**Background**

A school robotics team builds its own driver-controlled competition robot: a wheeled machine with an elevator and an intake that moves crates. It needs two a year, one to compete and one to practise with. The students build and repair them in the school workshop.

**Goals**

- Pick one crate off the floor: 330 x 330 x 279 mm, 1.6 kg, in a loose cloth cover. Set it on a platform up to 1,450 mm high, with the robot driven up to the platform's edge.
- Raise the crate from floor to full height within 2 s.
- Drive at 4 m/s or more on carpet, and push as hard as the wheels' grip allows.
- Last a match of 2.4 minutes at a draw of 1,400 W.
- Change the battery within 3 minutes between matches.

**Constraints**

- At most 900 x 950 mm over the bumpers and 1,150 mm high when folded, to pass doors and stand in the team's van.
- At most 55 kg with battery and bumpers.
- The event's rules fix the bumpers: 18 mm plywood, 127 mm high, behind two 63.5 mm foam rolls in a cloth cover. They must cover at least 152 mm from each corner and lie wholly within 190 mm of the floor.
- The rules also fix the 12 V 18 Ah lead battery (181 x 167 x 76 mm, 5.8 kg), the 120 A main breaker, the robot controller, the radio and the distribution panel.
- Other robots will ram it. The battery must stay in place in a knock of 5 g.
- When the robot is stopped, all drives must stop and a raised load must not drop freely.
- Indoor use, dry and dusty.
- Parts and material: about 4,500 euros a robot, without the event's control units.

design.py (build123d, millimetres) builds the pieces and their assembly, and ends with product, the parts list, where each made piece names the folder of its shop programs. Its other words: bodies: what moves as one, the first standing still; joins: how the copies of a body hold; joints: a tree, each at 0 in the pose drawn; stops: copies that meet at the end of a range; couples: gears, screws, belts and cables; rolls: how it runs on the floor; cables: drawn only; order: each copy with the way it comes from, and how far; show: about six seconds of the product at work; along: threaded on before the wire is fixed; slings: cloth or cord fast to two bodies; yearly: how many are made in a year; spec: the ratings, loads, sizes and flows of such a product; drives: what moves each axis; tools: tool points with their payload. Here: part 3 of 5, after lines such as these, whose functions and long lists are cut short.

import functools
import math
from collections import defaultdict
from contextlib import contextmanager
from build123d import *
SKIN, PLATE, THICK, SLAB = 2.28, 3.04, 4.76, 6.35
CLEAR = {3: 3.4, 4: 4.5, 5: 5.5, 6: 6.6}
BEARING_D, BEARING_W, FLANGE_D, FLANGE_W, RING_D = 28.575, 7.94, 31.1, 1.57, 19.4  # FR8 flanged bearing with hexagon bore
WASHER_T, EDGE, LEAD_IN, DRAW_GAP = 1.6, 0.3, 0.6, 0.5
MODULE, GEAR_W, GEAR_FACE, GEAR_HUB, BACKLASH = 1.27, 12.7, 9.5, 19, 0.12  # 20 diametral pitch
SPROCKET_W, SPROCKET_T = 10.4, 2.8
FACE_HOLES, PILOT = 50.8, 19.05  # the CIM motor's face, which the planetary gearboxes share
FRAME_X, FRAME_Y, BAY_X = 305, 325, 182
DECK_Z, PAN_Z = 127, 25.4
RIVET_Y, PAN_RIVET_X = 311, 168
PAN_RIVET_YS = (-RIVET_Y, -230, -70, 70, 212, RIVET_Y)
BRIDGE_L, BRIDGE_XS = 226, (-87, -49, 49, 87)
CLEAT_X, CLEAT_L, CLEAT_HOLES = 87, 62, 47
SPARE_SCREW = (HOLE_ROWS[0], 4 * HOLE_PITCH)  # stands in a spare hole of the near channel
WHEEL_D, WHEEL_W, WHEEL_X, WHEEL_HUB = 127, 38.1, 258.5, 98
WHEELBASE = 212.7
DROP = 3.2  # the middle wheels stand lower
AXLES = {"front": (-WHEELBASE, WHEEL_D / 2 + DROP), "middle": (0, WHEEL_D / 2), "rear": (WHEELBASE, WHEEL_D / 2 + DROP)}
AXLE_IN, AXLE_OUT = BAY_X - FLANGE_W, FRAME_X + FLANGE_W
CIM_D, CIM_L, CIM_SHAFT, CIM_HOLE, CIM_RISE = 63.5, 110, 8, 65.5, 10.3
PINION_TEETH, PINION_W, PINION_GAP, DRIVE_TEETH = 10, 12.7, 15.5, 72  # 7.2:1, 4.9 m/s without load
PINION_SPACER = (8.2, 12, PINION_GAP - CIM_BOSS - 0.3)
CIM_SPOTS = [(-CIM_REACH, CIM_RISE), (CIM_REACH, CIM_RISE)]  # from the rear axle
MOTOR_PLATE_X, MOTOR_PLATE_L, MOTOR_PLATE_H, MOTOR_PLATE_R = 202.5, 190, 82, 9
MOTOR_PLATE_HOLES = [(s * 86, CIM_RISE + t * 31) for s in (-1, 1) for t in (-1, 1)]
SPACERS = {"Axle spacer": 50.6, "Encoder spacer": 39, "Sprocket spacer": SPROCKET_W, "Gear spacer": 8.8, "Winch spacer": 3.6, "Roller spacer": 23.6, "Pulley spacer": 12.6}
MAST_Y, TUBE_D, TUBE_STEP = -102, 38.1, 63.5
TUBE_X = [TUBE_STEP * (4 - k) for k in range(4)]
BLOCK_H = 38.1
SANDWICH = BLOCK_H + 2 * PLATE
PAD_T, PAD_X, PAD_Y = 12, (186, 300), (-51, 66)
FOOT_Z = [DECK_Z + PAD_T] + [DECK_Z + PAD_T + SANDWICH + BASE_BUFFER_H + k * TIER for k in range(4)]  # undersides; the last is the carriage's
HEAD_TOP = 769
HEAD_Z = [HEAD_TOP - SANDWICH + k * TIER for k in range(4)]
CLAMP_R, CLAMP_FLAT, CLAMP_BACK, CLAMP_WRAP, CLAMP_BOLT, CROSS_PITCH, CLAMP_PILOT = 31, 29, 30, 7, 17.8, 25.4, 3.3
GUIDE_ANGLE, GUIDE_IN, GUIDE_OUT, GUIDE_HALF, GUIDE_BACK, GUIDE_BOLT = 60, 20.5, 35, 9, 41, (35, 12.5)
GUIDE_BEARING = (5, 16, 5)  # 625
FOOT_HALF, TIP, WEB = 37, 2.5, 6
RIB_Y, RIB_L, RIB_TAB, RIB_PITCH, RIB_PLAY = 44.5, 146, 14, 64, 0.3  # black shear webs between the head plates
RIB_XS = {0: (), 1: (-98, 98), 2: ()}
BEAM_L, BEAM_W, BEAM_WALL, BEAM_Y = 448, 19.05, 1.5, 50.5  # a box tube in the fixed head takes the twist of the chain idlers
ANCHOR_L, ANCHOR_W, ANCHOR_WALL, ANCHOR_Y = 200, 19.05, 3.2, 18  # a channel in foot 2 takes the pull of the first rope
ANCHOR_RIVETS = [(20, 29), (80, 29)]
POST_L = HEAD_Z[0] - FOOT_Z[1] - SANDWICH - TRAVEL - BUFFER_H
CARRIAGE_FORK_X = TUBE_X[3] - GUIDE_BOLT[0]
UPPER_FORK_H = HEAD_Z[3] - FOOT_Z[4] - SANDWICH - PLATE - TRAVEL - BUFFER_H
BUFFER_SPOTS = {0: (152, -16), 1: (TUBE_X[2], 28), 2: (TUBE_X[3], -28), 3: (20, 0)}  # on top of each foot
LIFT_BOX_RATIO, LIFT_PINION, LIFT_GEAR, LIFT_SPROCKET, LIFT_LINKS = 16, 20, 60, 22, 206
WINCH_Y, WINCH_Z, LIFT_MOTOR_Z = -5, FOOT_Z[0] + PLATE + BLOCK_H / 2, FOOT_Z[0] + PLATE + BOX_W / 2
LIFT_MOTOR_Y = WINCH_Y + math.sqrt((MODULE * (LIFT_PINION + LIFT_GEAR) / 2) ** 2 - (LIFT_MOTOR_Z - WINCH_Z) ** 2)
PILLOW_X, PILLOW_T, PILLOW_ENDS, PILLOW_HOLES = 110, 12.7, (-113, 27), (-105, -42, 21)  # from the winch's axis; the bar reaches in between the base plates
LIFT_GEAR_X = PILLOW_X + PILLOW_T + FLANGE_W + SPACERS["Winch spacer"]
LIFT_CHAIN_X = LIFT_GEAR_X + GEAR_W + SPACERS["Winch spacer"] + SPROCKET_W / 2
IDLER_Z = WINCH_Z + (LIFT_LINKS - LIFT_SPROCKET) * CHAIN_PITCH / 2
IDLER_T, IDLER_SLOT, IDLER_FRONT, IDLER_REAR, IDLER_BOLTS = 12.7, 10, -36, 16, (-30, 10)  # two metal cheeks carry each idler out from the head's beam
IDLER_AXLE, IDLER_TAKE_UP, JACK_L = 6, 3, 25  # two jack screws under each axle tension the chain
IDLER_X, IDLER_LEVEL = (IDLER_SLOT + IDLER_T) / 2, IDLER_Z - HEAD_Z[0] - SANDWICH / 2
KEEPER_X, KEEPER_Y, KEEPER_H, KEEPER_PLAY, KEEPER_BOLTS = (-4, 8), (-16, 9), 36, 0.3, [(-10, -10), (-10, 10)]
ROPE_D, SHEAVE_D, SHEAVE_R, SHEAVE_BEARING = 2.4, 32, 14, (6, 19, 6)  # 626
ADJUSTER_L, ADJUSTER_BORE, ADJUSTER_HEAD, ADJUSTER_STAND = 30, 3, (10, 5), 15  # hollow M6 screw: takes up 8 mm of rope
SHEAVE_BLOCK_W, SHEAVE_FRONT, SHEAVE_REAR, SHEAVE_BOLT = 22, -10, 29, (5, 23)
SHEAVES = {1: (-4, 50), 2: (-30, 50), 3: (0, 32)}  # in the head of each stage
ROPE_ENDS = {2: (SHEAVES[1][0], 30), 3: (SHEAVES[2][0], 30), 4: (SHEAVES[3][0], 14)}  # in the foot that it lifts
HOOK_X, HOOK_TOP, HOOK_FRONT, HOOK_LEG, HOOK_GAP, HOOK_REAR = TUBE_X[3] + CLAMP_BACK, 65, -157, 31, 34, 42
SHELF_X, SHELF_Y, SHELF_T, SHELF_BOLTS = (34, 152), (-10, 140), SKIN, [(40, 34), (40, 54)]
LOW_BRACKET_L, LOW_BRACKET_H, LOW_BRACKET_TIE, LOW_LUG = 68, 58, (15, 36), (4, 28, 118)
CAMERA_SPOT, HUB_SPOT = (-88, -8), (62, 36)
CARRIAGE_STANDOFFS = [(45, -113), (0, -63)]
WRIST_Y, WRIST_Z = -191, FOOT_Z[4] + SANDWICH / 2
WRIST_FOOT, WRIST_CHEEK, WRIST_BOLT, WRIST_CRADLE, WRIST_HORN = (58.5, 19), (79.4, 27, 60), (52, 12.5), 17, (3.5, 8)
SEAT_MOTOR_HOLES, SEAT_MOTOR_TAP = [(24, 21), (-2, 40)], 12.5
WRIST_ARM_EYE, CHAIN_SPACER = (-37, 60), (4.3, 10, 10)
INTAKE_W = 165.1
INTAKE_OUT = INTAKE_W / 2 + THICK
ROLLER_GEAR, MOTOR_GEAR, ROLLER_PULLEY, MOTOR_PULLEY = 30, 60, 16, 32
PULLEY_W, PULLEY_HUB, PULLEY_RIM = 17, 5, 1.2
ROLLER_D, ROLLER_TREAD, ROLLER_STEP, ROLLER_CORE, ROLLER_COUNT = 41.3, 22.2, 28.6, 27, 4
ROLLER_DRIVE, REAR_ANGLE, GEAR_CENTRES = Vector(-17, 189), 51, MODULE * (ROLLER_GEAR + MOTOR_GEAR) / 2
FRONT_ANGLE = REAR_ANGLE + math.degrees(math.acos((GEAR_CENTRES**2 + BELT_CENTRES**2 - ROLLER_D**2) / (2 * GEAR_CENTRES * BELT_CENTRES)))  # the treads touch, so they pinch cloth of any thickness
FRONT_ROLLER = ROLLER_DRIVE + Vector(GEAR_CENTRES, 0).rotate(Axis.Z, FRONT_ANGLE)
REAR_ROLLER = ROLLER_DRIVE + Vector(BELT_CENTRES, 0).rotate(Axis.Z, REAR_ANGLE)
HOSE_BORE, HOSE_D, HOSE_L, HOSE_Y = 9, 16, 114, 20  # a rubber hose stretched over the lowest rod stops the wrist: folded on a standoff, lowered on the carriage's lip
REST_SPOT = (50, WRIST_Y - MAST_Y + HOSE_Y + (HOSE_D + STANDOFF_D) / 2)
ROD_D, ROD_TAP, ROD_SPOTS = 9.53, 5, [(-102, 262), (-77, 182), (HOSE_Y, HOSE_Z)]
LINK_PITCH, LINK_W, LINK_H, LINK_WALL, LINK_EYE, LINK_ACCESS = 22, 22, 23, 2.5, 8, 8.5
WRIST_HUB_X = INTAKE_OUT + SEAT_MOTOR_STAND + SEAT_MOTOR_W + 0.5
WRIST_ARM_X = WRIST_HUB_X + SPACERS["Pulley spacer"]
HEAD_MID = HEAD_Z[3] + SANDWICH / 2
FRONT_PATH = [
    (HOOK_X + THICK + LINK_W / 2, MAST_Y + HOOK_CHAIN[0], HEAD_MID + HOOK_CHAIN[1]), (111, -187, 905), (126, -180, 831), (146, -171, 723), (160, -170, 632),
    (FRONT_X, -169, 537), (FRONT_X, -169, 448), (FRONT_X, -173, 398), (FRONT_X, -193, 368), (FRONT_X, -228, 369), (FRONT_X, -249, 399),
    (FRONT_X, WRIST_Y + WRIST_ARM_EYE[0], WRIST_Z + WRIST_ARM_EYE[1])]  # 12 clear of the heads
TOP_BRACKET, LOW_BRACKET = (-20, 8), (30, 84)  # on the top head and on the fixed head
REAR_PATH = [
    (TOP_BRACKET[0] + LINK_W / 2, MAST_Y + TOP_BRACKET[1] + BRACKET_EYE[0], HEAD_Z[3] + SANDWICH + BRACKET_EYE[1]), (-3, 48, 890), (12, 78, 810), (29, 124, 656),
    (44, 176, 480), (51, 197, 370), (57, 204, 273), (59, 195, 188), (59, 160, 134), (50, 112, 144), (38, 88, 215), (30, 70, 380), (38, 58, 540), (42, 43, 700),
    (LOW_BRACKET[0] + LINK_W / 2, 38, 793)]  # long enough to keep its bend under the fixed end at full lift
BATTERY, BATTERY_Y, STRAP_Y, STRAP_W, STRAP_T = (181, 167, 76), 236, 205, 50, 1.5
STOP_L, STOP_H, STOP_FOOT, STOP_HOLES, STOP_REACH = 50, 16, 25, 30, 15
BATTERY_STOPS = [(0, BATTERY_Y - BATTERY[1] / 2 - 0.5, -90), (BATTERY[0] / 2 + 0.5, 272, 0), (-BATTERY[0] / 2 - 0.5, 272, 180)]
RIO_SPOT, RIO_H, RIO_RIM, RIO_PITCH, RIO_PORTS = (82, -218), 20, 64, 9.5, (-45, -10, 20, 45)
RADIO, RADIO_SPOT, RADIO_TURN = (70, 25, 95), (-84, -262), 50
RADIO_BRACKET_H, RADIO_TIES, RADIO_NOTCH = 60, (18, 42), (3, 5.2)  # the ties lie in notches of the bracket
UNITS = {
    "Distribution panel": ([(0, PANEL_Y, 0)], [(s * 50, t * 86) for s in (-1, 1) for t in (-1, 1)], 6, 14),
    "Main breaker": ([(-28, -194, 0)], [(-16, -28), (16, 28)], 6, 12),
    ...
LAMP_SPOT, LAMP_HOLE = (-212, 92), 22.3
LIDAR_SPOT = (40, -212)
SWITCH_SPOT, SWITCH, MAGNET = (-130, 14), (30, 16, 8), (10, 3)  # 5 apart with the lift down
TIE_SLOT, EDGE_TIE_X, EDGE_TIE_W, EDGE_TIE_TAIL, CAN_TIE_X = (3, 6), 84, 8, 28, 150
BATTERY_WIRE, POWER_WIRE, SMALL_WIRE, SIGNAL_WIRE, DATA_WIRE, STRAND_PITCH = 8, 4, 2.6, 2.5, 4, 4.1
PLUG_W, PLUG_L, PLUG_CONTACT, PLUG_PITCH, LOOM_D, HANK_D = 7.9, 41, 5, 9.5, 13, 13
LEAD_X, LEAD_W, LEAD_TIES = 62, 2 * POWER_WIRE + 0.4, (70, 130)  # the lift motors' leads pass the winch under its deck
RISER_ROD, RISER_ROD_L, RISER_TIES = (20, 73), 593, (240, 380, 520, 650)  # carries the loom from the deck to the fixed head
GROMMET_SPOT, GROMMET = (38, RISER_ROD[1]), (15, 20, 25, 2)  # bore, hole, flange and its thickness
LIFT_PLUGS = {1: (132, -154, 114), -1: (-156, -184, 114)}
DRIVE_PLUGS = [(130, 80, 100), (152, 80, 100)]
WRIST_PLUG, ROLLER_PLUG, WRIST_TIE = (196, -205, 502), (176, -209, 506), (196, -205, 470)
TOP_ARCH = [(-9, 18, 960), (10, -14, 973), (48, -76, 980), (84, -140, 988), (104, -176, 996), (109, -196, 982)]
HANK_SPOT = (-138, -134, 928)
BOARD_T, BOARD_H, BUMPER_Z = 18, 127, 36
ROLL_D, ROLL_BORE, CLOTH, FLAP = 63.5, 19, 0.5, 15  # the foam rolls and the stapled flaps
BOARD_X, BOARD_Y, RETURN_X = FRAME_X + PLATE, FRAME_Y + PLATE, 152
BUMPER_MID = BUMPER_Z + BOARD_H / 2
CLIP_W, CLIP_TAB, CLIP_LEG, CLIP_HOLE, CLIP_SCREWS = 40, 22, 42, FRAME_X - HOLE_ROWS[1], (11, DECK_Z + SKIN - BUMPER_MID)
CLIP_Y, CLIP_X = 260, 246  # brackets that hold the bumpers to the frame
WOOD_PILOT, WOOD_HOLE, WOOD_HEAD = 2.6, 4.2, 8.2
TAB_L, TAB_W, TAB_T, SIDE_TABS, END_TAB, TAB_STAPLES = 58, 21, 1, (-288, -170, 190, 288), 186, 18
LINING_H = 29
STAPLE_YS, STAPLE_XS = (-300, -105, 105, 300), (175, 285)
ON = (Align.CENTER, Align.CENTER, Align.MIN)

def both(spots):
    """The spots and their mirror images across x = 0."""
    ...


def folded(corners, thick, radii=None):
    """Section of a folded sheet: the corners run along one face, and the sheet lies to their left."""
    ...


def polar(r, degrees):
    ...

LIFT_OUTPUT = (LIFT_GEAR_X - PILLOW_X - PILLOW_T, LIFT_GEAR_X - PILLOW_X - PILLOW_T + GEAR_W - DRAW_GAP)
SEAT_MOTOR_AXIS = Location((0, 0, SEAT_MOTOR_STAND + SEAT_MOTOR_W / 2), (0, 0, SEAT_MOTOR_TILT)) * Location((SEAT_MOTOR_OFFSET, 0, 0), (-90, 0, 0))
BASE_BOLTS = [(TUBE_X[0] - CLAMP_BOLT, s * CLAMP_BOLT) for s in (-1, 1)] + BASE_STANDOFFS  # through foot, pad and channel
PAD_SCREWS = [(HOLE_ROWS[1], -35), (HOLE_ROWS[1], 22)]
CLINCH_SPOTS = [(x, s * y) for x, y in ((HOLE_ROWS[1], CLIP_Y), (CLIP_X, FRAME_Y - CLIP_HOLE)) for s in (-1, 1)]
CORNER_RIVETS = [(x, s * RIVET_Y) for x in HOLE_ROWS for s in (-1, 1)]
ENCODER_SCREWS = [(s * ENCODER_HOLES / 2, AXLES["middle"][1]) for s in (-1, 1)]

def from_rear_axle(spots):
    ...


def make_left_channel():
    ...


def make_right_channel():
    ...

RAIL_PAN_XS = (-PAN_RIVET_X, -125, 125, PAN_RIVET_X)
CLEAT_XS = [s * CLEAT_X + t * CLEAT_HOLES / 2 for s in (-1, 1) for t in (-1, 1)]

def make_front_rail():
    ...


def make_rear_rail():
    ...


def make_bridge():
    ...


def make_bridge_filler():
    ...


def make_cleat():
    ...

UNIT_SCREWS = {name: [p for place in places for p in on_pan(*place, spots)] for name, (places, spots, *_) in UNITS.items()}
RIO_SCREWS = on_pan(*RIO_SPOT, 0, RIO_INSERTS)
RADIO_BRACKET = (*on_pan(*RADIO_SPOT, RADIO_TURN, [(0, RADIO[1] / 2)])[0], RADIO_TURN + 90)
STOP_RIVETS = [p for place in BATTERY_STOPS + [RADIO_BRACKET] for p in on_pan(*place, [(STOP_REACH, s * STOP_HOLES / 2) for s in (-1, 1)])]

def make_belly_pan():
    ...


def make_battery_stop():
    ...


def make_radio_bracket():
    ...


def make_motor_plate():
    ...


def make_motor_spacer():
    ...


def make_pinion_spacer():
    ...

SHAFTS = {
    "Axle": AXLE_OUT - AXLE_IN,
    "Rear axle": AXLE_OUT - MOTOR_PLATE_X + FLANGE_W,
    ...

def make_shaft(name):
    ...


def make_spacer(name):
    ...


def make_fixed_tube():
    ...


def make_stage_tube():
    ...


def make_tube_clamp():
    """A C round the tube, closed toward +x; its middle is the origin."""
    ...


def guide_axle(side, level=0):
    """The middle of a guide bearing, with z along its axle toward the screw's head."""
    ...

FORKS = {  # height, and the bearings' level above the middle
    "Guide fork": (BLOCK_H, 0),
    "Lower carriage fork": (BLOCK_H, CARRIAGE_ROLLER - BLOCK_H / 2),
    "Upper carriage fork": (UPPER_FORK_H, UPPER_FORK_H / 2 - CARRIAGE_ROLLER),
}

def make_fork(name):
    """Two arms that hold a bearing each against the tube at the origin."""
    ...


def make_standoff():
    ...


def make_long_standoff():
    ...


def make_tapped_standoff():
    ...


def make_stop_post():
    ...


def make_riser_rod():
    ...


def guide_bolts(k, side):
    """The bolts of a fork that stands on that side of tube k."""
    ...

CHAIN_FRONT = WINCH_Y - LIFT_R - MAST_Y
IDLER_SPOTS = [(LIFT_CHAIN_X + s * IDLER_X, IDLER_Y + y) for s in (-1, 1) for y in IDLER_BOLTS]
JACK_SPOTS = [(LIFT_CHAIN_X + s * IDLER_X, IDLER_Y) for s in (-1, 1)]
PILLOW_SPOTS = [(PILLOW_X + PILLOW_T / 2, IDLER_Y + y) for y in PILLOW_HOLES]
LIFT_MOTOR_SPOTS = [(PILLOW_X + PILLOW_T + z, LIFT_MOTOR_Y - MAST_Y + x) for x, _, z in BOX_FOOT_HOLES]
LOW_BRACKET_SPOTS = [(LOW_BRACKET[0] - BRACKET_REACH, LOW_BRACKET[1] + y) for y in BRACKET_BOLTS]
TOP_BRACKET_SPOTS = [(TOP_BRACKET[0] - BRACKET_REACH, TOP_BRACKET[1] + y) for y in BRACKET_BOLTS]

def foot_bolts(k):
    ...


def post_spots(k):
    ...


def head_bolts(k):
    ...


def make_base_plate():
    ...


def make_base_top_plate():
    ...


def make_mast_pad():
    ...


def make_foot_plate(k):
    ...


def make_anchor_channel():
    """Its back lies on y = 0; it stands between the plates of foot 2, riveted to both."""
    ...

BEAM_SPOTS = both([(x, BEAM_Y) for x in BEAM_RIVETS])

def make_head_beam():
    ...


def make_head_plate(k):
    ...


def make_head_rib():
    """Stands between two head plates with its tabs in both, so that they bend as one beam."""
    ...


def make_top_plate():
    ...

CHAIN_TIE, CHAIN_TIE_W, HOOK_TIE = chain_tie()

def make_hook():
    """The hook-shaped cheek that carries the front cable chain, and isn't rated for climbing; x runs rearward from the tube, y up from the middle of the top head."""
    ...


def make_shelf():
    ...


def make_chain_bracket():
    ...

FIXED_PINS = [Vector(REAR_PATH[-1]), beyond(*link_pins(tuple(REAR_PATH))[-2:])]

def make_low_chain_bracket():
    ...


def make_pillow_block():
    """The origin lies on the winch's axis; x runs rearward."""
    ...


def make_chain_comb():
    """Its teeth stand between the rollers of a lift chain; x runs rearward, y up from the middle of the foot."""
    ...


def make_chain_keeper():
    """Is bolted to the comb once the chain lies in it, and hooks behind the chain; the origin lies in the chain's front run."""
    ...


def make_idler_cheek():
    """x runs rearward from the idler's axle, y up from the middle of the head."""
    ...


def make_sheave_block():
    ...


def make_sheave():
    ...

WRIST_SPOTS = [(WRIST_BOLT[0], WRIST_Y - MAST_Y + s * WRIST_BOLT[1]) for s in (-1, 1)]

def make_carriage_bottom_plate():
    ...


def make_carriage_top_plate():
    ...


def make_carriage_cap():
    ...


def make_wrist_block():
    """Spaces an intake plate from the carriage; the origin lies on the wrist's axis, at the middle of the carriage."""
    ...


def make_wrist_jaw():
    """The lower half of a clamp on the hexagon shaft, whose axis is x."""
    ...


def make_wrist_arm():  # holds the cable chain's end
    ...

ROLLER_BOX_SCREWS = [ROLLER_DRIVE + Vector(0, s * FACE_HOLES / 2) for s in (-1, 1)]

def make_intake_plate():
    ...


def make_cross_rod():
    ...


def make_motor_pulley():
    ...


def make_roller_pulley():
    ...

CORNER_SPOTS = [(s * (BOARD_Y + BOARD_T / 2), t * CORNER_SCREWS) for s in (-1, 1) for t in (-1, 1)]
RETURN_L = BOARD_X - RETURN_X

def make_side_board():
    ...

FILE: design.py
def make_bumper_bracket():
    """The origin is the frame's upper edge; the tab lies toward -x, the leg hangs outside."""
    with BuildPart() as bracket:
        extrude(Plane.XZ * folded([(-CLIP_TAB, 0), (0, 0), (0, -CLIP_LEG)], PLATE), amount=CLIP_W / 2, both=True)
        with Locations((-CLIP_HOLE, 0)):
            Cylinder(CLEAR[5] / 2, PLATE, align=ON, mode=Mode.SUBTRACT)
        with Locations(*[Location((0, s * CLIP_SCREWS[0], -CLIP_SCREWS[1]), (0, -90, 0)) for s in (-1, 1)]):
            CounterSinkHole(WOOD_HOLE / 2, WOOD_HEAD / 2, counter_sink_angle=90)
    return bracket.part


# ======== Where each copy stands, what it moves with, and the order in which it goes in
PLACES, BODIES, JOINS, ORDER = defaultdict(list), defaultdict(list, chassis=[]), [], []
OPEN_STEPS = [ORDER]
UP, DOWN, FRONT, REAR = (0, 0, 1), (0, 0, -1), (0, -1, 0), (0, 1, 0)
SIDES = {"left": 1, "right": -1}
FRAMES = ["chassis", "stage 1", "stage 2", "stage 3", "carriage"]
FLIP = Rot(180, 0, 0)


def listed(vector):
    return [round(v, 4) + 0.0 for v in vector]


def copy_of(piece, place, body):
    PLACES[piece].append(place)
    BODIES[body].append(name := f"{piece}-{len(PLACES[piece])}")
    return name


def last(piece):
    return f"{piece}-{len(PLACES[piece])}"


def step(names, way, travel, **how):
    OPEN_STEPS[-1].append({"put": names, **(how or {"from": listed(way), "travel": travel})})


def put(piece, places, body="chassis", travel=60, way=None, **how):
    """Copies of one piece; without a way, each comes in along its own z."""
    names, lots = [], defaultdict(list)
    for place in [places] if isinstance(places, Location) else places:
        names.append(copy_of(piece, place, body))
        lots[tuple(listed(way or place.z_axis.direction))].append(names[-1])
    for direction, lot in lots.items():
        step(lot, direction, travel, **how)
    return names


def put_unit(parts, place, travel=60, way=None):
    """A bought unit: each of its parts with the body that carries it."""
    names = [copy_of(piece, place, body) for piece, body in parts.items()]
    step(names, way or place.z_axis.direction, travel)
    return names


@contextmanager
def group(name, way=UP, travel=60, **how):
    OPEN_STEPS.append([])
    yield
    ORDER.append({"group": name, "steps": OPEN_STEPS.pop()})
    step(["@" + name], way, travel, **how)


def join(names, other, how):
    JOINS.extend([name, other, how] for name in names)


def at(x, y, z, turn=0):
    return Location((x, y, z), (0, 0, turn))


def on_mast(x, y, z, turn=0):
    return at(x, MAST_Y + y, z, turn)


def across(side, x, y, z, turn=0):
    """On an axis across the robot, z pointing to that side; turn counts from +y toward +z."""
    return Plane((side * x, y, z), x_dir=(0, *tuple(polar(1, turn))[:2]), z_dir=(side, 0, 0)).location


def meshed(teeth, turn, toward, other):
    """The turn of a gear of other teeth that meshes in the direction toward."""
    return toward + 180 - (0.5 - (toward - turn) * teeth / 360 % 1) * 360 / other


def bolt(screw, places, grip, body="chassis", nut="Lock nut M4", **way_in):
    put(screw, places, body, travel=grip + 12)
    put(nut, [place * Pos(0, 0, -grip) * FLIP for place in places], body, travel=10, **way_in)


def bearing(place, seat, fixed, turning):
    outer, _ = put_unit({"Flanged bearing outer ring": fixed, "Flanged bearing inner ring": turning}, place, travel=12)
    join([outer], seat, "press")


def shaft_end(place, body, **way_in):
    put("Shaft washer", place, body, travel=8, **way_in)
    put("Shaft screw, nylon patch", place * Pos(0, 0, WASHER_T), body, travel=18, **way_in)


def rivets(piece, places, body="chassis"):
    put(piece, places, body, 15)


def lay_frame():
    put("Belly pan", at(0, 0, PAN_Z - SKIN))
    for name, side in SIDES.items():
        with group(f"{name} channel", travel=40):
            (channel,) = put(f"{name.capitalize()} channel", Location())
            join(put("Clinch nut", [at(side * x, y, DECK_Z - PLATE) * FLIP for x, y in CLINCH_SPOTS], travel=10), channel, "press")
            for axle, (y, z) in AXLES.items():
                for place in [across(side, FRAME_X, y, z, 180)] + [across(-side, -BAY_X, y, z, 180)] * (axle != "rear"):
                    bearing(place, channel, "chassis", f"{name} {axle} wheel")
    rivets("Rivet", [at(x, y, PAN_Z - SKIN) * FLIP for x, y in both([(PAN_RIVET_X, y) for y in PAN_RIVET_YS[1:-1]])])
    put("Mast pad", on_mast(0, 0, DECK_Z), travel=20)
    put("Mast pad", on_mast(0, 0, DECK_Z + PAD_T) * Rot(0, 180, 0), travel=20, way=UP)
    bolt("Pad screw", [on_mast(x, y, FOOT_Z[0]) for x, y in both(PAD_SCREWS)], PAD_T + PLATE)
    bolt("Short screw", [at(*SPARE_SCREW, DECK_Z)], PLATE)


def lay_rails():
    with group("front rail", FRONT, 40):
        put("Front rail", at(0, 0, 0, 180))
        put("Bridge", at(0, -RIVET_Y, DECK_Z - SKIN), way=DOWN, travel=10)
        put("Bridge filler", at(0, -RIVET_Y, DECK_Z), travel=10)
        rivets("Short rivet", [at(x, -RIVET_Y, DECK_Z + SKIN) for x in BRIDGE_XS])
    with group("rear rail", REAR, 40):
        put("Rear rail", Location())
        put("Cleat", [at(s * CLEAT_X, RIVET_Y, DECK_Z + SKIN) for s in (-1, 1)], travel=10)
        bolt("Short screw", [at(x, RIVET_Y, DECK_Z + 2 * SKIN) for x in CLEAT_XS], 2 * SKIN)
    rivets("Rivet", [at(x, y, DECK_Z + SKIN) for x, y in both(CORNER_RIVETS)])
    for piece, xs in (("Long rivet", RAIL_PAN_XS[::3]), ("Short rivet", RAIL_PAN_XS[1:3])):
        rivets(piece, [at(x, s * RIVET_Y, PAN_Z - 2 * SKIN) * FLIP for x in xs for s in (-1, 1)])
    for x, y, turn in BATTERY_STOPS:
        put("Battery stop", at(x, y, PAN_Z, turn), path=[[0, 0, 1], [-x / 2, 0, 0], [0, 0, 130]] if x else [[0, 0, 130]])
    put("Radio bracket", at(*RADIO_BRACKET[:2], PAN_Z, RADIO_BRACKET[2]), travel=130)
    rivets("Short rivet", [at(x, y, PAN_Z - SKIN) * FLIP for x, y in STOP_RIVETS])


def lay_drive(name, side):
    """Each wheel goes in with its spacers and sprockets on a short stub of hexagon, which the axle then pushes out"""
    outward, (rear_y, rear_z) = (side, 0, 0), AXLES["rear"]
    wheel = {axle: f"{name} {axle} wheel" for axle in AXLES}
    upright = lambda x, y, z: Plane((side * x, y, z), x_dir=(0, side, 0), z_dir=outward).location
    spots, retainers = from_rear_axle(MOTOR_PLATE_HOLES), {}
    with group(f"{name} motor plate", DOWN, 110):
        (seat,) = put("Motor plate", upright(MOTOR_PLATE_X, rear_y, rear_z))
        bearing(across(-side, -MOTOR_PLATE_X, rear_y, rear_z, 180), seat, "chassis", wheel["rear"])
        put("Motor spacer", [upright(BAY_X + PLATE, y, z) for y, z in spots], way=(-side, 0, 0), travel=10)
        put("Motor plate screw, thread lock", [across(side, MOTOR_PLATE_X + SLAB, y, z) for y, z in spots], travel=18)
    put("Motor screw, thread lock", [across(-side, -BAY_X, y, z) for y, z in spots], travel=16)
    for k, (y, z) in enumerate(CIM_SPOTS, 1):
        rotor = f"{name} motor {k}"
        turn = meshed(DRIVE_TEETH, 180, math.degrees(math.atan2(z, y)), PINION_TEETH)
        face, spun = (across(side, MOTOR_PLATE_X, rear_y + y, rear_z + z, t) for t in (90, turn))
        with group(rotor, (-side, 0, 0), 60):
            step([copy_of("Drive motor can", face, "chassis"), copy_of("Drive motor end caps", face, "chassis"), copy_of("Drive motor rotor", spun, rotor)], outward, 60)
            put("Pinion spacer", spun * Pos(0, 0, PINION_GAP - PINION_SPACER[2]), rotor, 40)
            put("Key", spun * Pos(CIM_SHAFT / 2 - 0.2, 0, PINION_GAP + PINION_W / 2), rotor, 10, spun.x_axis.direction)
            put("Drive pinion", spun * Pos(0, 0, PINION_GAP), rotor, 25)
        retainers[rotor] = spun * Pos(0, 0, PINION_GAP + PINION_W), last("Drive motor rotor")
        put("Motor screw, thread lock", [face * Pos(s * FACE_HOLES / 2, 0, SLAB) for s in (-1, 1)], travel=16)
    encoder = across(side, BAY_X + PLATE, *AXLES["middle"], 180)
    step([copy_of("Drive encoder case", encoder, "chassis"), copy_of("Drive encoder hub", encoder, wheel["middle"])], None, 0, path=[[6 * side, 0, 0], [0, 0, -70]])
    put("Unit screw, nylon patch", [across(-side, -BAY_X, y, z) for y, z in ENCODER_SCREWS], travel=16)
    inner, outer = WHEEL_X + WHEEL_W / 2, WHEEL_X + WHEEL_W / 2 + SPROCKET_W
    for axle, (y, z) in AXLES.items():
        body, on_axle = wheel[axle], lambda x, turn=180: across(side, x, y, z, turn)
        inboard = {"front": "Axle spacer", "middle": "Encoder spacer", "rear": "Gear spacer"}[axle]
        if axle == "rear":
            gear_x = WHEEL_X - WHEEL_W / 2 - SPACERS[inboard] - GEAR_W
            for piece, x in ((inboard, gear_x - SPACERS[inboard]), ("Drive gear", gear_x)):
                put(piece, on_axle(x), body, path=[[30 * side, 0, 0], [0, 0, -125]])
            for rotor, (place, shaft) in retainers.items():
                join(put("Pinion retainer", place, rotor, 10), shaft, "press")
        with group(body, DOWN, 125):
            put_unit({"Wheel hub": body, "Wheel tread": body}, on_axle(WHEEL_X))
            put(inboard, on_axle(WHEEL_X - WHEEL_W / 2 - SPACERS[inboard]), body, 10, (-side, 0, 0))
            for x, idle, turn in ((inner, "front", 0 if axle == "rear" else 180), (outer, "rear", 180 if axle == "front" else 0)):
                if axle == idle:
                    put("Sprocket spacer", on_axle(x), body, 10)
                else:
                    put("Drive sprocket", on_axle(x + SPROCKET_W / 2, turn), body, 10)
        start = MOTOR_PLATE_X - FLANGE_W if axle == "rear" else AXLE_IN
        put("Rear axle" if axle == "rear" else "Axle", on_axle(start), body, 135)
        shaft_end(on_axle(AXLE_OUT), body)
        between_motors = {"path": [[-34 * side, 0, 0], [0, 0, 100]]} if axle == "rear" else {}
        shaft_end(across(-side, -start, y, z), body, **between_motors)
    slope = math.degrees(math.atan2(DROP, WHEELBASE))
    for x, turn in ((inner, slope), (outer, 180 - slope)):
        put("Drive chain", across(side, x + SPROCKET_W / 2, *AXLES["middle"], turn), in_place="wound")


def lay_electrics():
    under_pan = lambda spots: [at(x, y, PAN_Z - SKIN) * FLIP for x, y in spots]
    screws = {"Distribution panel": "Panel screw", "Main breaker": "Panel screw", "Motor controller": "Controller screw", "Voltage regulator": "Regulator screw", "Battery plug": "Plug screw"}
    for name, (places, _, size, length) in UNITS.items():
        for x, y, turn in places:
            put_unit({name: "chassis", **({"Breaker button": "chassis"} if name == "Main breaker" else {})}, at(x, y, PAN_Z, turn), travel=120)
        bolt(screws[name], under_pan(UNIT_SCREWS[name]), SKIN + length, nut=f"Lock nut M{size}")
    put("Robot controller", at(*RIO_SPOT, PAN_Z), travel=120)
    put("Insert screw, nylon patch", under_pan(RIO_SCREWS), travel=10)
    put("Radio", at(*RADIO_SPOT, PAN_Z, RADIO_TURN), travel=120)
    join(put("Radio tie", [at(*RADIO_SPOT, PAN_Z + z, RADIO_TURN) for z in RADIO_TIES], in_place="tied"), "Radio-1", "tie")
    join(put("Can tie", across(1, CAN_TIE_X, *from_rear_axle(CIM_SPOTS)[0], 150), in_place="tied"), "Drive motor can-1", "tie")
    join(put("Lidar", at(*LIDAR_SPOT, PAN_Z + 31)), "Robot controller-1", "glue")
    put("Signal lamp", at(*LAMP_SPOT, DECK_Z), travel=40)
    put("Signal lamp nut", at(*LAMP_SPOT, DECK_Z - PLATE) * FLIP, travel=30)


def clamps(k, side, z, body):
    """The clamps of frame k, closed toward the outside (1) or the inside (-1)."""
    for s in SIDES.values():
        grey = side < 0 and s > 0 and k != 1
        put("Grey tube clamp" if grey else "Tube clamp", on_mast(s * TUBE_X[k], 0, z + SANDWICH / 2, 0 if s * side > 0 else 180), body, 45)

def forks(k, side, z, body, label, piece="Guide fork"):
    """The forks on that side of the tubes of frame k, on a plate whose underside lies at z."""
    high, level = FORKS[piece]
    for name, s in SIDES.items():
        place = on_mast(s * TUBE_X[k], 0, z + PLATE + high / 2, 0 if s * side > 0 else 180)
        with group(f"{label} {name} fork", travel=45):
            put("Blue guide fork" if (k, side, s) == (1, 1, 1) else piece, place, body)
            for axle in (place * guide_axle(1, level), place * guide_axle(-1, level)):
                outward = (axle.position - (place * Pos(0, 0, level)).position).normalized()
                put("Guide bearing", axle * Pos(0, 0, -GUIDE_BEARING[2] / 2), body, 20, outward)
                put("Lock nut M5", axle * Pos(0, 0, -GUIDE_HALF) * FLIP * Rot(0, 0, 90), body, 20, outward)
                put("Guide screw", axle * Pos(0, 0, GUIDE_HALF), body, 30)


def standoffs(spots, z, body, piece="Standoff"):
    if spots:
        put(piece, [on_mast(x, y, z + PLATE) for x, y in spots], body, 60)


def tapped_standoffs(spots, z, body):
    """Screwed to a sandwich's lower plate with button heads, which leave the buffers their stroke."""
    standoffs(spots, z, body, "Tapped standoff")
    put("Lower standoff screw, nylon patch", [on_mast(x, y, z) * FLIP for x, y in spots], body, 15)


def upper_screws(spots, z, body):
    put("Upper standoff screw, nylon patch", [on_mast(x, y, z + SANDWICH) for x, y in spots], body, 15)


def plate_bolts(spots, z, body, screw="Plate screw", grip=SANDWICH, **way_in):
    bolt(screw, [on_mast(x, y, z + SANDWICH) for x, y in spots], grip, body, **way_in)


ROPE_ANCHORS = [HEAD_Z[0]] + [z + PLATE + BLOCK_H for z in HEAD_Z[1:3]]  # the faces that the ropes' stops pull against
ADJUSTER_TIP = SANDWICH + ADJUSTER_STAND - ADJUSTER_L  # above the underside of its foot


def rope_stop(spot, z, body):
    put("Rope stop", on_mast(*spot, z) * FLIP, body, 40, REAR)


def rope_adjuster(spot, z, body, flange=0):
    """A hollow screw between two nuts in a foot's upper plate; the rope's stop pulls against its tip."""
    put("Lock nut M6", on_mast(*spot, z + SANDWICH), body, 10)
    put("Rope adjuster", on_mast(*spot, z + SANDWICH + ADJUSTER_STAND), body, 35)
    put("Lock nut M6", on_mast(*spot, z + PLATE + BLOCK_H - flange) * FLIP, body, path=[[0, 0, -14], [0, 40, 0]])
    rope_stop(spot, z + ADJUSTER_TIP, body)


def cross_bolts(k, z):
    for side in SIDES.values():
        places = [on_mast(side * TUBE_X[k], -CLAMP_FLAT, z + SANDWICH / 2 + t * CROSS_PITCH / 2) * Rot(90, 0, 0) for t in (-1, 1)]
        put("Cross screw", places, FRAMES[k], 70)
        put("Lock nut M4", [place * Pos(0, 0, -2 * CLAMP_FLAT) * FLIP for place in places], FRAMES[k], path=[[0, 10, 0], [150 * side, 0, 0]])


def tubes_and_buffers(k, top):
    put("Stage tube" if k else "Fixed tube", [on_mast(s * TUBE_X[k], 0, FOOT_Z[k]) for s in (1, -1)], FRAMES[k], 60)
    cross_bolts(k, FOOT_Z[k])
    join(put("Stage buffer" if k else "Base buffer", [on_mast(x, y, FOOT_Z[k] + SANDWICH) * FLIP for x, y in both([BUFFER_SPOTS[k]])], FRAMES[k], 20, UP), top, "glue")


def lay_winch():
    with group("winch shaft", travel=80):
        put("Winch shaft", across(1, -SHAFTS["Winch shaft"] / 2, WINCH_Y, WINCH_Z, -90), "winch")
        for name, side in SIDES.items():
            on_shaft = lambda x: across(side, x, WINCH_Y, WINCH_Z, -90)
            with group(f"{name} pillow block", (side, 0, 0), 55):
                (seat,) = put("Pillow block", Plane((side * (PILLOW_X + PILLOW_T), WINCH_Y, WINCH_Z), x_dir=REAR, z_dir=(side, 0, 0)).location)
                bearing(on_shaft(PILLOW_X + PILLOW_T), seat, "chassis", "winch")
            put("Winch spacer", on_shaft(LIFT_GEAR_X - SPACERS["Winch spacer"]), "winch", 40)
            put("Lift gear", on_shaft(LIFT_GEAR_X), "winch", 40)
            put("Winch spacer", on_shaft(LIFT_GEAR_X + GEAR_W), "winch", 25)
            put("Lift sprocket", on_shaft(LIFT_CHAIN_X), "winch", 20)
            shaft_end(across(side, SHAFTS["Winch shaft"] / 2, WINCH_Y, WINCH_Z), "winch")
    bolt("Plate screw", [on_mast(x, y, FOOT_Z[0] + PLATE + BLOCK_H) for x, y in both(PILLOW_SPOTS[2:])], BLOCK_H + PLATE)
    for name, side in SIDES.items():
        output = f"{name} lift motor"
        turn = meshed(LIFT_GEAR, -90, math.degrees(math.atan2(LIFT_MOTOR_Z - WINCH_Z, LIFT_MOTOR_Y - WINCH_Y)), LIFT_PINION)
        face, spun = (across(side, PILLOW_X + PILLOW_T, LIFT_MOTOR_Y, LIFT_MOTOR_Z, t) for t in (90 - 90 * side, turn))
        with group(output, REAR, 60):
            step([copy_of("Lift gearbox", face, "chassis"), copy_of("Lift motor", face, "chassis"), copy_of("Lift gearbox output", spun, output)], UP, 60)
            put("Lift pinion", spun * Pos(0, 0, LIFT_OUTPUT[0]), output, 20)
            shaft_end(spun * Pos(0, 0, LIFT_OUTPUT[0] + GEAR_W), output)
    put("Motor screw, thread lock", [on_mast(x, y, FOOT_Z[0]) * FLIP for x, y in both(LIFT_MOTOR_SPOTS)], travel=16)


def lay_base():
    z = FOOT_Z[0]
    with group("winch", travel=80):
        put("Base plate", on_mast(0, 0, z))
        lay_winch()
        put("Grommet", on_mast(*GROMMET_SPOT, z), travel=15)
        put("Riser rod", on_mast(*RISER_ROD, z + PLATE) * FLIP, travel=15, way=UP)
        put("Lower standoff screw, nylon patch", on_mast(*RISER_ROD, z) * FLIP, travel=15)
        put("Lead tie", [Plane((x, MAST_Y + y, z), x_dir=DOWN, z_dir=REAR).location for x, y in both([(LEAD_X, y) for y in LEAD_TIES])], in_place="tied")
    clamps(0, -1, z, "chassis")
    standoffs(both(BASE_BOLTS), z, "chassis")
    (top,) = put("Base top plate", on_mast(0, 0, z + PLATE + BLOCK_H))
    plate_bolts(both(BASE_BOLTS), z, "chassis", "Base screw", SANDWICH + PAD_T + PLATE)
    plate_bolts(both(PILLOW_SPOTS[:2]), z, "chassis", path=[[0, 0, -8], [0, -150, 0], [0, 0, 80]])
    tubes_and_buffers(0, top)
    join(put("Home switch", on_mast(*SWITCH_SPOT, z + SANDWICH), travel=20), top, "glue")
    put("Edge tie", Plane((EDGE_TIE_X, MAST_Y - FOOT_HALF + EDGE_TIE_W / 2, z + (PLATE - DATA_WIRE) / 2), x_dir=FRONT, z_dir=(1, 0, 0)).location, in_place="tied")


def through_both_plates(spots, z):
    return [on_mast(x, y, z + SANDWICH) for x, y in spots] + [on_mast(x, y, z) * FLIP for x, y in spots]


def lay_foot(k):
    z, body = FOOT_Z[k], FRAMES[k]
    with group(body, travel=700):
        (bottom,) = put(f"Foot plate {k}", on_mast(0, 0, z), body)
        if k == 1:
            join(put("Home magnet", on_mast(*SWITCH_SPOT, z) * FLIP, body, 10), bottom, "glue")
        tapped_standoffs(foot_bolts(k), z, body)
        clamps(k, -1, z, body)
        forks(k - 1, -1, z, body, f"foot {k}")
        if k == 1:
            put("Chain comb", [across(1, s * LIFT_CHAIN_X - PLATE / 2, MAST_Y + CHAIN_FRONT, z + SANDWICH / 2) for s in (1, -1)], body, 45, UP)
        if k == 2:
            put("Anchor channel", on_mast(0, ANCHOR_Y, z + SANDWICH / 2), body, 45)
        (top,) = put(f"Foot plate {k}", on_mast(0, 0, z + PLATE + BLOCK_H), body)
        upper_screws(foot_bolts(k), z, body)
        if k == 2:
            rivets("Anchor rivet", through_both_plates(both(ANCHOR_RIVETS), z), body)
        if k > 1:
            rope_adjuster(ROPE_ENDS[k], z, body, ANCHOR_WALL * (k == 2))
        tubes_and_buffers(k, top)


def lay_carriage():
    """The bolts of the wrist's jaws are drawn tight once the shaft is in."""
    z, body = FOOT_Z[4], "carriage"
    tall = both(guide_bolts(3, -1)) + [REST_SPOT]
    with group(body, travel=650):
        put("Carriage bottom plate", on_mast(0, 0, z), body)
        tapped_standoffs(both(CARRIAGE_STANDOFFS) + tall, z, body)
        forks(3, -1, z, body, "carriage lower", "Lower carriage fork")
        put("Wrist block", [at(0, WRIST_Y, WRIST_Z, turn) for turn in (0, 180)], body, 70)
        for half in (Location(), FLIP):
            put("Wrist jaw", [at(s * WRIST_BOLT[0], WRIST_Y, WRIST_Z) * half for s in SIDES.values()], body, 45, UP)
        put("Carriage top plate", on_mast(0, 0, z + PLATE + BLOCK_H), body)
        upper_screws(both(CARRIAGE_STANDOFFS), z, body)
        plate_bolts(both(WRIST_SPOTS), z, body)
        rope_adjuster(ROPE_ENDS[4], z, body)
        forks(3, -1, z + PLATE + BLOCK_H, body, "carriage upper", "Upper carriage fork")
        standoffs(tall, z + PLATE + BLOCK_H, body, "Long standoff")
        put("Carriage cap", on_mast(0, 0, z + SANDWICH + UPPER_FORK_H), body)
        put("Carriage screw, nylon patch", [on_mast(x, y, z + SANDWICH + UPPER_FORK_H + PLATE) for x, y in tall], body, 75)


def lay_sheave(k):
    place, body, sheave = on_mast(*SHEAVES[k], HEAD_Z[k] + SANDWICH / 2), FRAMES[k], f"sheave {k}"
    axle = place * Rot(0, 90, 0)
    with group(f"sheave block {k}", travel=45):
        put("Sheave block", place, body)
        with group(sheave, FRONT, 35):
            (wheel,) = put("Sheave", axle, sheave)
            outer, _ = put_unit({"Sheave bearing outer ring": sheave, "Sheave bearing inner ring": body}, axle * Pos(0, 0, -SHEAVE_BEARING[2] / 2), 12)
            join([outer], wheel, "press")
        bolt("Sheave screw", [axle * Pos(0, 0, SHEAVE_BLOCK_W / 2)], SHEAVE_BLOCK_W, body, "Lock nut M6")


def chain_bracket(piece, spot, bolts, z, body):
    put(piece, on_mast(*spot, z) * Rot(0, 180, 0), body, 10, UP)
    bolt("Short screw", [on_mast(x, y, z + PLATE) for x, y in bolts], 2 * PLATE, body)


def lay_head(k):
    z, body = HEAD_Z[k], FRAMES[k]
    piece = f"Head plate {k}" if k < 3 else "Top plate"
    with group(f"head {k}", travel=260):
        (bottom,) = put(piece, on_mast(0, 0, z), body)
        tapped_standoffs(head_bolts(k), z, body)
        if k == 0:
            put("Head beam", on_mast(0, BEAM_Y, z + SANDWICH / 2), body, 45)
        put("Head rib", [on_mast(x, RIB_Y + PLATE / 2, z + SANDWICH / 2) * Rot(90, 0, 0) for x in RIB_XS.get(k, ())], body, 45, UP)
        clamps(k, 1, z, body)
        if k < 3:
            forks(k + 1, 1, z, body, f"head {k}")
        standoffs(post_spots(k), z, body)
        if k:
            lay_sheave(k)
        for name, side in SIDES.items() if k == 0 else ():
            with group(f"{name} idler cheeks", travel=50):
                cheeks = [across(1, side * LIFT_CHAIN_X + s * IDLER_X, WINCH_Y, z + SANDWICH / 2) for s in (-1, 1)]
                put("Idler cheek", cheeks[0])
                put_unit({"Idler hub": body, "Idler sprocket": f"{name} idler"}, across(side, LIFT_CHAIN_X, WINCH_Y, IDLER_Z, 90), 10, (1, 0, 0))
                put("Idler cheek", cheeks[1], travel=10)
                bolt("Idler screw", [across(side, LIFT_CHAIN_X + IDLER_X + IDLER_T / 2, WINCH_Y, IDLER_Z)], 2 * IDLER_X + IDLER_T, nut="Lock nut M6")
        if k == 3:
            with group("top plate", travel=40):
                put(piece, on_mast(0, 0, z + PLATE + BLOCK_H), body)
                put("Shelf", on_mast(0, 0, z + SANDWICH), body, 10)
                bolt("Short screw", [on_mast(x, y, z + SANDWICH + SHELF_T) for x, y in SHELF_BOLTS], PLATE + SHELF_T, body)
                chain_bracket("Chain bracket", TOP_BRACKET, TOP_BRACKET_SPOTS, z + SANDWICH, body)
            join(put("Buffer", [on_mast(s * CARRIAGE_FORK_X, 0, z) for s in SIDES.values()], body, 10, DOWN), bottom, "glue")
        elif k == 0:
            with group("fixed head plate", travel=40):
                put(piece, on_mast(0, 0, z + PLATE + BLOCK_H), body)
                chain_bracket("Low chain bracket", LOW_BRACKET, LOW_BRACKET_SPOTS, z + SANDWICH, body)
            rivets("Short rivet", through_both_plates(BEAM_SPOTS, z))
            plate_bolts(both(IDLER_SPOTS), z, body)
        else:
            put(piece, on_mast(0, 0, z + PLATE + BLOCK_H), body)
        upper_screws(head_bolts(k), z, body)
        if k < 3:
            rope_stop((SHEAVES[k + 1][0], SHEAVES[k + 1][1] + SHEAVE_R), ROPE_ANCHORS[k], body)
        if k == 0:
            put("Jack screw, nylon patch", [on_mast(x, y, IDLER_Z - IDLER_AXLE / 2 - JACK_L) * FLIP for x, y in both(JACK_SPOTS)], body, 30)
        put("Post screw, thread lock", [on_mast(x, y, z + SANDWICH) for x, y in post_spots(k)], body)
        for x, y in post_spots(k):
            (post,) = put("Stop post", on_mast(x, y, z), body, 15, DOWN)
            join(put("Buffer", on_mast(x, y, z - POST_L), body, 10, DOWN), post, "glue")
    cross_bolts(k, z)


def lay_top():
    body, top = "stage 3", HEAD_Z[3] + SANDWICH
    put("Hook", across(1, HOOK_X, MAST_Y, HEAD_MID), body, 20)
    put("Hook screw", [across(1, HOOK_X + THICK, MAST_Y, HEAD_MID + s * CROSS_PITCH / 2) for s in (-1, 1)], body, 20)
    join(put("Webcam", on_mast(*CAMERA_SPOT, top), body, 50), "Top plate-2", "glue")
    join(put("USB hub", on_mast(*HUB_SPOT, top + SHELF_T, 90), body, 30), "Shelf-1", "glue")


def lay_lift_chains():
    """Each chain is laid into its comb from behind; then its keeper goes on."""
    front, middle = MAST_Y + CHAIN_FRONT, FOOT_Z[1] + SANDWICH / 2
    for side in SIDES.values():
        put("Lift chain", Plane((side * LIFT_CHAIN_X, WINCH_Y, WINCH_Z), x_dir=UP, z_dir=(-1, 0, 0)).location, in_place="wound")
        put("Chain keeper", at(side * LIFT_CHAIN_X, front, middle) * Rot(0, 90 - 90 * side, 0), "stage 1", 20, (side, 0, 0))
        bolt("Keeper screw", [across(side, LIFT_CHAIN_X + KEEPER_X[1], front + y, middle + z) for y, z in KEEPER_BOLTS], KEEPER_X[1] + PLATE / 2, "stage 1")


def on_intake(side, x, spot, turn=0):
    return across(side, x, WRIST_Y + Vector(spot).X, WRIST_Z + Vector(spot).Y, turn)


DRIVE_TURN = REAR_ANGLE + 180
ROLLERS = {"front roller": (FRONT_ROLLER, meshed(MOTOR_GEAR, DRIVE_TURN, FRONT_ANGLE, ROLLER_GEAR)), "rear roller": (REAR_ROLLER, REAR_ANGLE)}


def intake_side(side):
    (seat,) = put("Intake plate", on_intake(1, INTAKE_W / 2 if side > 0 else -INTAKE_OUT, (0, 0)), "intake")
    for body, (spot, turn) in {**ROLLERS, "carriage": ((0, 0), 0)}.items():
        bearing(on_intake(side, INTAKE_OUT, spot, turn), seat, "intake", body)


def rod_screws(side):
    put("Rod washer", [on_intake(side, INTAKE_OUT, spot) for spot in ROD_SPOTS], "intake", 8)
    put("Rod screw, thread lock", [on_intake(side, INTAKE_OUT + 1, spot) for spot in ROD_SPOTS], "intake", 20)


def lay_intake():
    face, reach = INTAKE_OUT + FLANGE_W, ROLLER_STEP * ROLLER_COUNT / 2
    with group("intake", FRONT, 200):
        intake_side(-1)
        *_, rod = put("Cross rod", [on_intake(1, -INTAKE_W / 2, spot) for spot in ROD_SPOTS], "intake", 20)
        rod_screws(-1)
        join(put("Wrist buffer", on_intake(1, -HOSE_L / 2, ROD_SPOTS[-1]), "intake", 145), rod, "press")
        for body, (spot, turn) in ROLLERS.items():
            put(f"{body.capitalize()} shaft", on_intake(1, -face, spot, turn), body, 20)
            shaft_end(on_intake(-1, face, spot), body)
            put("Roller spacer", on_intake(1, -reach - SPACERS["Roller spacer"], spot, turn), body, 220)
            for k in range(ROLLER_COUNT):
                put_unit({"Roller hub": body, "Roller tread": body}, on_intake(1, (k + 0.5) * ROLLER_STEP - reach, spot, turn), 200)
            put("Roller spacer", on_intake(1, reach, spot, turn), body, 80)
        with group("near intake plate", (1, 0, 0), 60):
            intake_side(1)
            box, spun = (on_intake(1, INTAKE_W / 2, ROLLER_DRIVE, turn) for turn in (45, DRIVE_TURN))
            step([copy_of("Roller gearbox", box, "intake"), copy_of("Roller motor", box, "intake"), copy_of("Roller gearbox output", spun, "roller motor")], (-1, 0, 0), 50)
            put("Motor screw, thread lock", [on_intake(1, INTAKE_OUT, spot) for spot in ROLLER_BOX_SCREWS], "intake", 16)
        rod_screws(1)
        put("Roller gear", on_intake(1, face, *ROLLERS["front roller"]), "front roller", 20)
        shaft_end(on_intake(1, face + GEAR_W, FRONT_ROLLER), "front roller")
        put("Roller drive gear", on_intake(1, face, ROLLER_DRIVE, DRIVE_TURN), "roller motor", 40)
        put("Pulley spacer", on_intake(1, face, *ROLLERS["rear roller"]), "rear roller", 40)
        with group("belt", (1, 0, 0), 25):
            put("Motor pulley", on_intake(1, face + GEAR_W, ROLLER_DRIVE, DRIVE_TURN), "roller motor")
            put("Belt", on_intake(1, face + GEAR_W + (PULLEY_HUB + PULLEY_W) / 2, ROLLER_DRIVE, REAR_ANGLE), "intake", in_place="wound")
            put("Roller pulley", on_intake(1, face + GEAR_W, *ROLLERS["rear roller"]), "rear roller", 30, (0, *tuple(polar(-1, REAR_ANGLE))[:2]))
        shaft_end(on_intake(1, face + GEAR_W + PULLEY_W, ROLLER_DRIVE), "roller motor")
        shaft_end(on_intake(1, face + GEAR_W + PULLEY_W, REAR_ROLLER), "rear roller")
        parts = {"Wrist gear case": "intake", "Wrist motor can": "intake", "Wrist motor cap": "intake", "Wrist motor socket": "intake", "Wrist motor output": "carriage"}
        put_unit(parts, on_intake(1, INTAKE_OUT, (0, 0)), 50)
        join(put("Motor tie", on_intake(1, INTAKE_OUT, (0, 0)) * SEAT_MOTOR_AXIS * Pos(0, 0, 108), "intake", in_place="tied"), "Wrist motor can-1", "tie")
        put("Wrist motor screw, thread lock", [on_intake(-1, -INTAKE_W / 2, spot) for spot in SEAT_MOTOR_HOLES], "intake", 16)
    put("Wrist shaft", on_intake(1, -face, (0, 0)), "carriage", 230)
    shaft_end(on_intake(-1, face, (0, 0)), "carriage")
    put("Pulley spacer", on_intake(1, WRIST_HUB_X, (0, 0)), "carriage", 20)
    put("Wrist arm", on_intake(1, WRIST_ARM_X, (0, 0)), "carriage", 10)
    shaft_end(on_intake(1, WRIST_ARM_X + PLATE, (0, 0)), "carriage")


def lay_cable_chains():
    """The rear chain's lower end is fixed by two screws, so that its bend rolls up to it; the other ends hang on one screw each."""
    in_link = lambda x, y, z: across(1, x - LINK_W / 2 + LINK_WALL, y, z)
    put("Front cable chain", Location(), "carriage", in_place="threaded")
    bolt("Cable chain screw", [in_link(*FRONT_PATH[0])], LINK_WALL + THICK, "stage 3")
    put("Chain spacer", across(1, WRIST_ARM_X + PLATE, *FRONT_PATH[-1][1:]), "carriage", 30, UP)
    bolt("Wrist arm screw", [in_link(*FRONT_PATH[-1])], LINK_WALL + CHAIN_SPACER[2] + PLATE, "carriage", path=[[-7.5, 0, 0], [0, -80, 0]])  # past the wrist motor
    put("Rear cable chain", Location(), "stage 3", in_place="threaded")
    bolt("Short screw", [in_link(*REAR_PATH[0])], LINK_WALL + PLATE, "stage 3")
    bolt("Short screw", [in_link(*pin) for pin in FIXED_PINS], LINK_WALL + PLATE)
    join(put("Riser tie", [on_mast(*RISER_ROD, z) for z in RISER_TIES], in_place="tied"), "Riser rod-1", "tie")
    put("Bracket tie", on_mast(LOW_BRACKET[0], LOW_BRACKET[1] + LOW_BRACKET_TIE[0], HEAD_TOP + LOW_BRACKET_TIE[1]), in_place="tied")
    join(put("Chain tie", CHAIN_TIE, "stage 3", in_place="tied"), "Hook-1", "tie")
    put("Loom tie", [Plane(TOP_ARCH[k], z_dir=Vector(TOP_ARCH[k + 1]) - TOP_ARCH[k - 1]).location for k in (1, 2, 4)], "stage 3", in_place="tied")
    put("Hank tie", Location(HANK_SPOT, (0, -90, 0)), "stage 3", in_place="tied")


def lay_plugs(spots, along, body="chassis", way=UP):
    """A red and a black plug side by side on a motor's leads."""
    for piece, s in (("Red lead plug", 1), ("Black lead plug", -1)):
        put(piece, [Plane(Vector(spot) + (s * PLUG_PITCH / 2, 0, 0), x_dir=(1, 0, 0), z_dir=along).location for spot in spots], body, 60, way)


def lay_battery():
    put("Battery", at(0, BATTERY_Y, PAN_Z), path=[[0, 0, STOP_H + 0.5], [0, -30, 0], [0, 0, 120]])
    join(put("Battery strap", at(0, STRAP_Y, PAN_Z), in_place="tied"), "Battery-1", "tie")


def lay_bumper(name, side):
    turn = at(0, 0, 0, 90 - 90 * side)
    long = turn * Plane((BOARD_X, 0, BUMPER_MID), x_dir=(0, 1, 0), z_dir=(1, 0, 0)).location
    ends = [turn * Plane((BOARD_X, s * BOARD_Y, BUMPER_MID), x_dir=(-1, 0, 0), z_dir=(0, s, 0)).location for s in (-1, 1)]
    clips = [turn * at(FRAME_X, s * CLIP_Y, DECK_Z) for s in (-1, 1)] + [turn * at(CLIP_X, s * FRAME_Y, DECK_Z + SKIN, 90 * s) for s in (-1, 1)]
    with group(f"{name} bumper", path=[[0, 0, 2.5], [200 * side, 0, 0]]):
        put("Side board", long)
        put("End board", ends, way=(-side, 0, 0), travel=20)
        put("Corner screw", [long * Pos(x, y, BOARD_T) for x, y in CORNER_SPOTS], travel=50)
        for clip in clips:
            put("Bumper bracket", clip, way=-clip.x_axis.direction, travel=20)
            put("Bracket screw", [clip * Location((0, s * CLIP_SCREWS[0], -CLIP_SCREWS[1]), (0, -90, 0)) for s in (-1, 1)], travel=20)
        for place, kind, staples, tabs in [(long, "Side", STAPLE_YS, SIDE_TABS)] + [(end, "End", [BOARD_X - x for x in STAPLE_XS], [BOARD_X - END_TAB]) for end in ends]:
            up = 1 if place.y_axis.direction.Z > 0 else -1
            for s in (-1, 1):
                put(f"{kind} roll", place * Pos(0, s * ROLL_D / 2, 0), travel=80)
            (cover,) = put(f"{kind} cover", place, in_place="wound")
            inward = -place.z_axis.direction
            lining = "Blue end lining" if kind == "End" and place.position.Y > 0 else f"{kind} lining"
            join(put(lining, place * Pos(0 if kind == "Side" else RETURN_L / 2 + 1, up * (BOARD_H - LINING_H) / 2, -2 * CLOTH), way=inward, travel=10), cover, "sew")
            put("Staple", [place * Pos(x, s * (BOARD_H - FLAP) / 2, -CLOTH * (2 if s == up else 1)) * FLIP for x in staples for s in (-1, 1)], travel=15)
            join(put("Cover tab", [place * Location((x, up * (BOARD_H / 2 + CLOTH), TAB_W / 2), (-90 * up, 0, 0)) for x in tabs], travel=10), cover, "sew")
            rear_tabs = [x for x in tabs if (place * Pos(x, 0, 0)).position.Y > 0]
            put("Staple", [place * Location((x + s * TAB_STAPLES, up * (BOARD_H / 2 + CLOTH + TAB_T), BOARD_T / 2), (-90 * up, 0, 0)) for x in rear_tabs for s in (-1, 1)], travel=15)
            if kind == "End":
                join(put("Cover cap", place * Plane((RETURN_L, 0, 0), x_dir=(0, 1, 0), z_dir=(1, 0, 0)).location, travel=10), cover, "sew")
                join([cover], last("Side cover"), "sew")
    put("Bumper screw, nylon patch", [clip * Pos(-CLIP_HOLE, 0, PLATE) for clip in clips], travel=20)


lay_frame()
for side_name in SIDES:
    lay_drive(side_name, SIDES[side_name])
lay_rails()
lay_electrics()
lay_battery()
lay_plugs(both(DRIVE_PLUGS), REAR)
lay_base()
lay_plugs(LIFT_PLUGS.values(), UP)
for stage in (1, 2, 3):
    lay_foot(stage)
lay_carriage()
for stage in range(4):
    lay_head(stage)
lay_top()
lay_lift_chains()
lay_intake()
lay_cable_chains()
lay_plugs([WRIST_PLUG, ROLLER_PLUG], UP, "intake", FRONT)
put("Wrist lead tie", Pos(WRIST_TIE), "intake", in_place="tied")
for side_name in SIDES:
    lay_bumper(side_name, SIDES[side_name])


def placed(piece, shape):
    return [place * shape for place in PLACES[piece]]


if __name__ == "__main__":
    assembly = Compound(children=[
        *placed("Belly pan", make_belly_pan()),  # Belly pan
        *placed("Left channel", make_left_channel()),  # Left channel
        *placed("Right channel", make_right_channel()),  # Right channel
        *placed("Front rail", make_front_rail()),  # Front rail
        *placed("Rear rail", make_rear_rail()),  # Rear rail
        *placed("Bridge", make_bridge()),  # Bridge
        *placed("Bridge filler", make_bridge_filler()),  # Bridge filler
        *placed("Cleat", make_cleat()),  # Cleat
        *placed("Battery stop", make_battery_stop()),  # Battery stop
        *placed("Radio bracket", make_radio_bracket()),  # Radio bracket
        *placed("Motor plate", make_motor_plate()),  # Motor plate
        *placed("Motor spacer", make_motor_spacer()),  # Motor spacer
        *placed("Pinion spacer", make_pinion_spacer()),  # Pinion spacer
        *placed("Axle", make_shaft("Axle")),  # Axle
        *placed("Rear axle", make_shaft("Rear axle")),  # Rear axle
        *placed("Winch shaft", make_shaft("Winch shaft")),  # Winch shaft
        *placed("Wrist shaft", make_shaft("Wrist shaft")),  # Wrist shaft
        *placed("Front roller shaft", make_shaft("Front roller shaft")),  # Front roller shaft
        *placed("Rear roller shaft", make_shaft("Rear roller shaft")),  # Rear roller shaft
        *placed("Axle spacer", make_spacer("Axle spacer")),  # Axle spacer
        *placed("Encoder spacer", make_spacer("Encoder spacer")),  # Encoder spacer
        *placed("Sprocket spacer", make_spacer("Sprocket spacer")),  # Sprocket spacer
        *placed("Gear spacer", make_spacer("Gear spacer")),  # Gear spacer
        *placed("Winch spacer", make_spacer("Winch spacer")),  # Winch spacer
        *placed("Roller spacer", make_spacer("Roller spacer")),  # Roller spacer
        *placed("Pulley spacer", make_spacer("Pulley spacer")),  # Pulley spacer
        *placed("Mast pad", make_mast_pad()),  # Mast pad
        *placed("Base plate", make_base_plate()),  # Base plate
        *placed("Base top plate", make_base_top_plate()),  # Base top plate
        *placed("Foot plate 1", make_foot_plate(1)),  # Foot plate 1
        *placed("Foot plate 2", make_foot_plate(2)),  # Foot plate 2
        *placed("Foot plate 3", make_foot_plate(3)),  # Foot plate 3
        *placed("Head plate 0", make_head_plate(0)),  # Head plate 0
        *placed("Head plate 1", make_head_plate(1)),  # Head plate 1
        *placed("Head plate 2", make_head_plate(2)),  # Head plate 2
        *placed("Head rib", make_head_rib()),  # Head rib
        *placed("Head beam", make_head_beam()),  # Head beam
        *placed("Anchor channel", make_anchor_channel()),  # Anchor channel
        *placed("Top plate", make_top_plate()),  # Top plate
        *placed("Fixed tube", make_fixed_tube()),  # Fixed tube
        *placed("Stage tube", make_stage_tube()),  # Stage tube
        *placed("Tube clamp", make_tube_clamp()),  # Tube clamp
        *placed("Grey tube clamp", make_tube_clamp()),  # Grey tube clamp
        *placed("Guide fork", make_fork("Guide fork")),  # Guide fork
        *placed("Blue guide fork", make_fork("Guide fork")),  # Blue guide fork
        *placed("Lower carriage fork", make_fork("Lower carriage fork")),  # Lower carriage fork
        *placed("Upper carriage fork", make_fork("Upper carriage fork")),  # Upper carriage fork
        *placed("Standoff", make_standoff()),  # Standoff
        *placed("Long standoff", make_long_standoff()),  # Long standoff
        *placed("Tapped standoff", make_tapped_standoff()),  # Tapped standoff
        *placed("Stop post", make_stop_post()),  # Stop post
        *placed("Riser rod", make_riser_rod()),  # Riser rod
        *placed("Hook", make_hook()),  # Hook
        *placed("Shelf", make_shelf()),  # Shelf
        *placed("Chain bracket", make_chain_bracket()),  # Chain bracket
        *placed("Low chain bracket", make_low_chain_bracket()),  # Low chain bracket
        *placed("Pillow block", make_pillow_block()),  # Pillow block
        *placed("Chain comb", make_chain_comb()),  # Chain comb
        *placed("Chain keeper", make_chain_keeper()),  # Chain keeper

        *placed("Idler cheek", make_idler_cheek()),  # Idler cheek
        *placed("Sheave block", make_sheave_block()),  # Sheave block
        *placed("Sheave", make_sheave()),  # Sheave
        *placed("Carriage bottom plate", make_carriage_bottom_plate()),  # Carriage bottom plate
        *placed("Carriage top plate", make_carriage_top_plate()),  # Carriage top plate
        *placed("Carriage cap", make_carriage_cap()),  # Carriage cap
        *placed("Wrist block", make_wrist_block()),  # Wrist block
        *placed("Wrist jaw", make_wrist_jaw()),  # Wrist jaw
        *placed("Wrist arm", make_wrist_arm()),  # Wrist arm
        *placed("Intake plate", make_intake_plate()),  # Intake plate
        *placed("Cross rod", make_cross_rod()),  # Cross rod
        *placed("Motor pulley", make_motor_pulley()),  # Motor pulley
        *placed("Roller pulley", make_roller_pulley()),  # Roller pulley
        *placed("Side board", make_side_board()),  # Side board
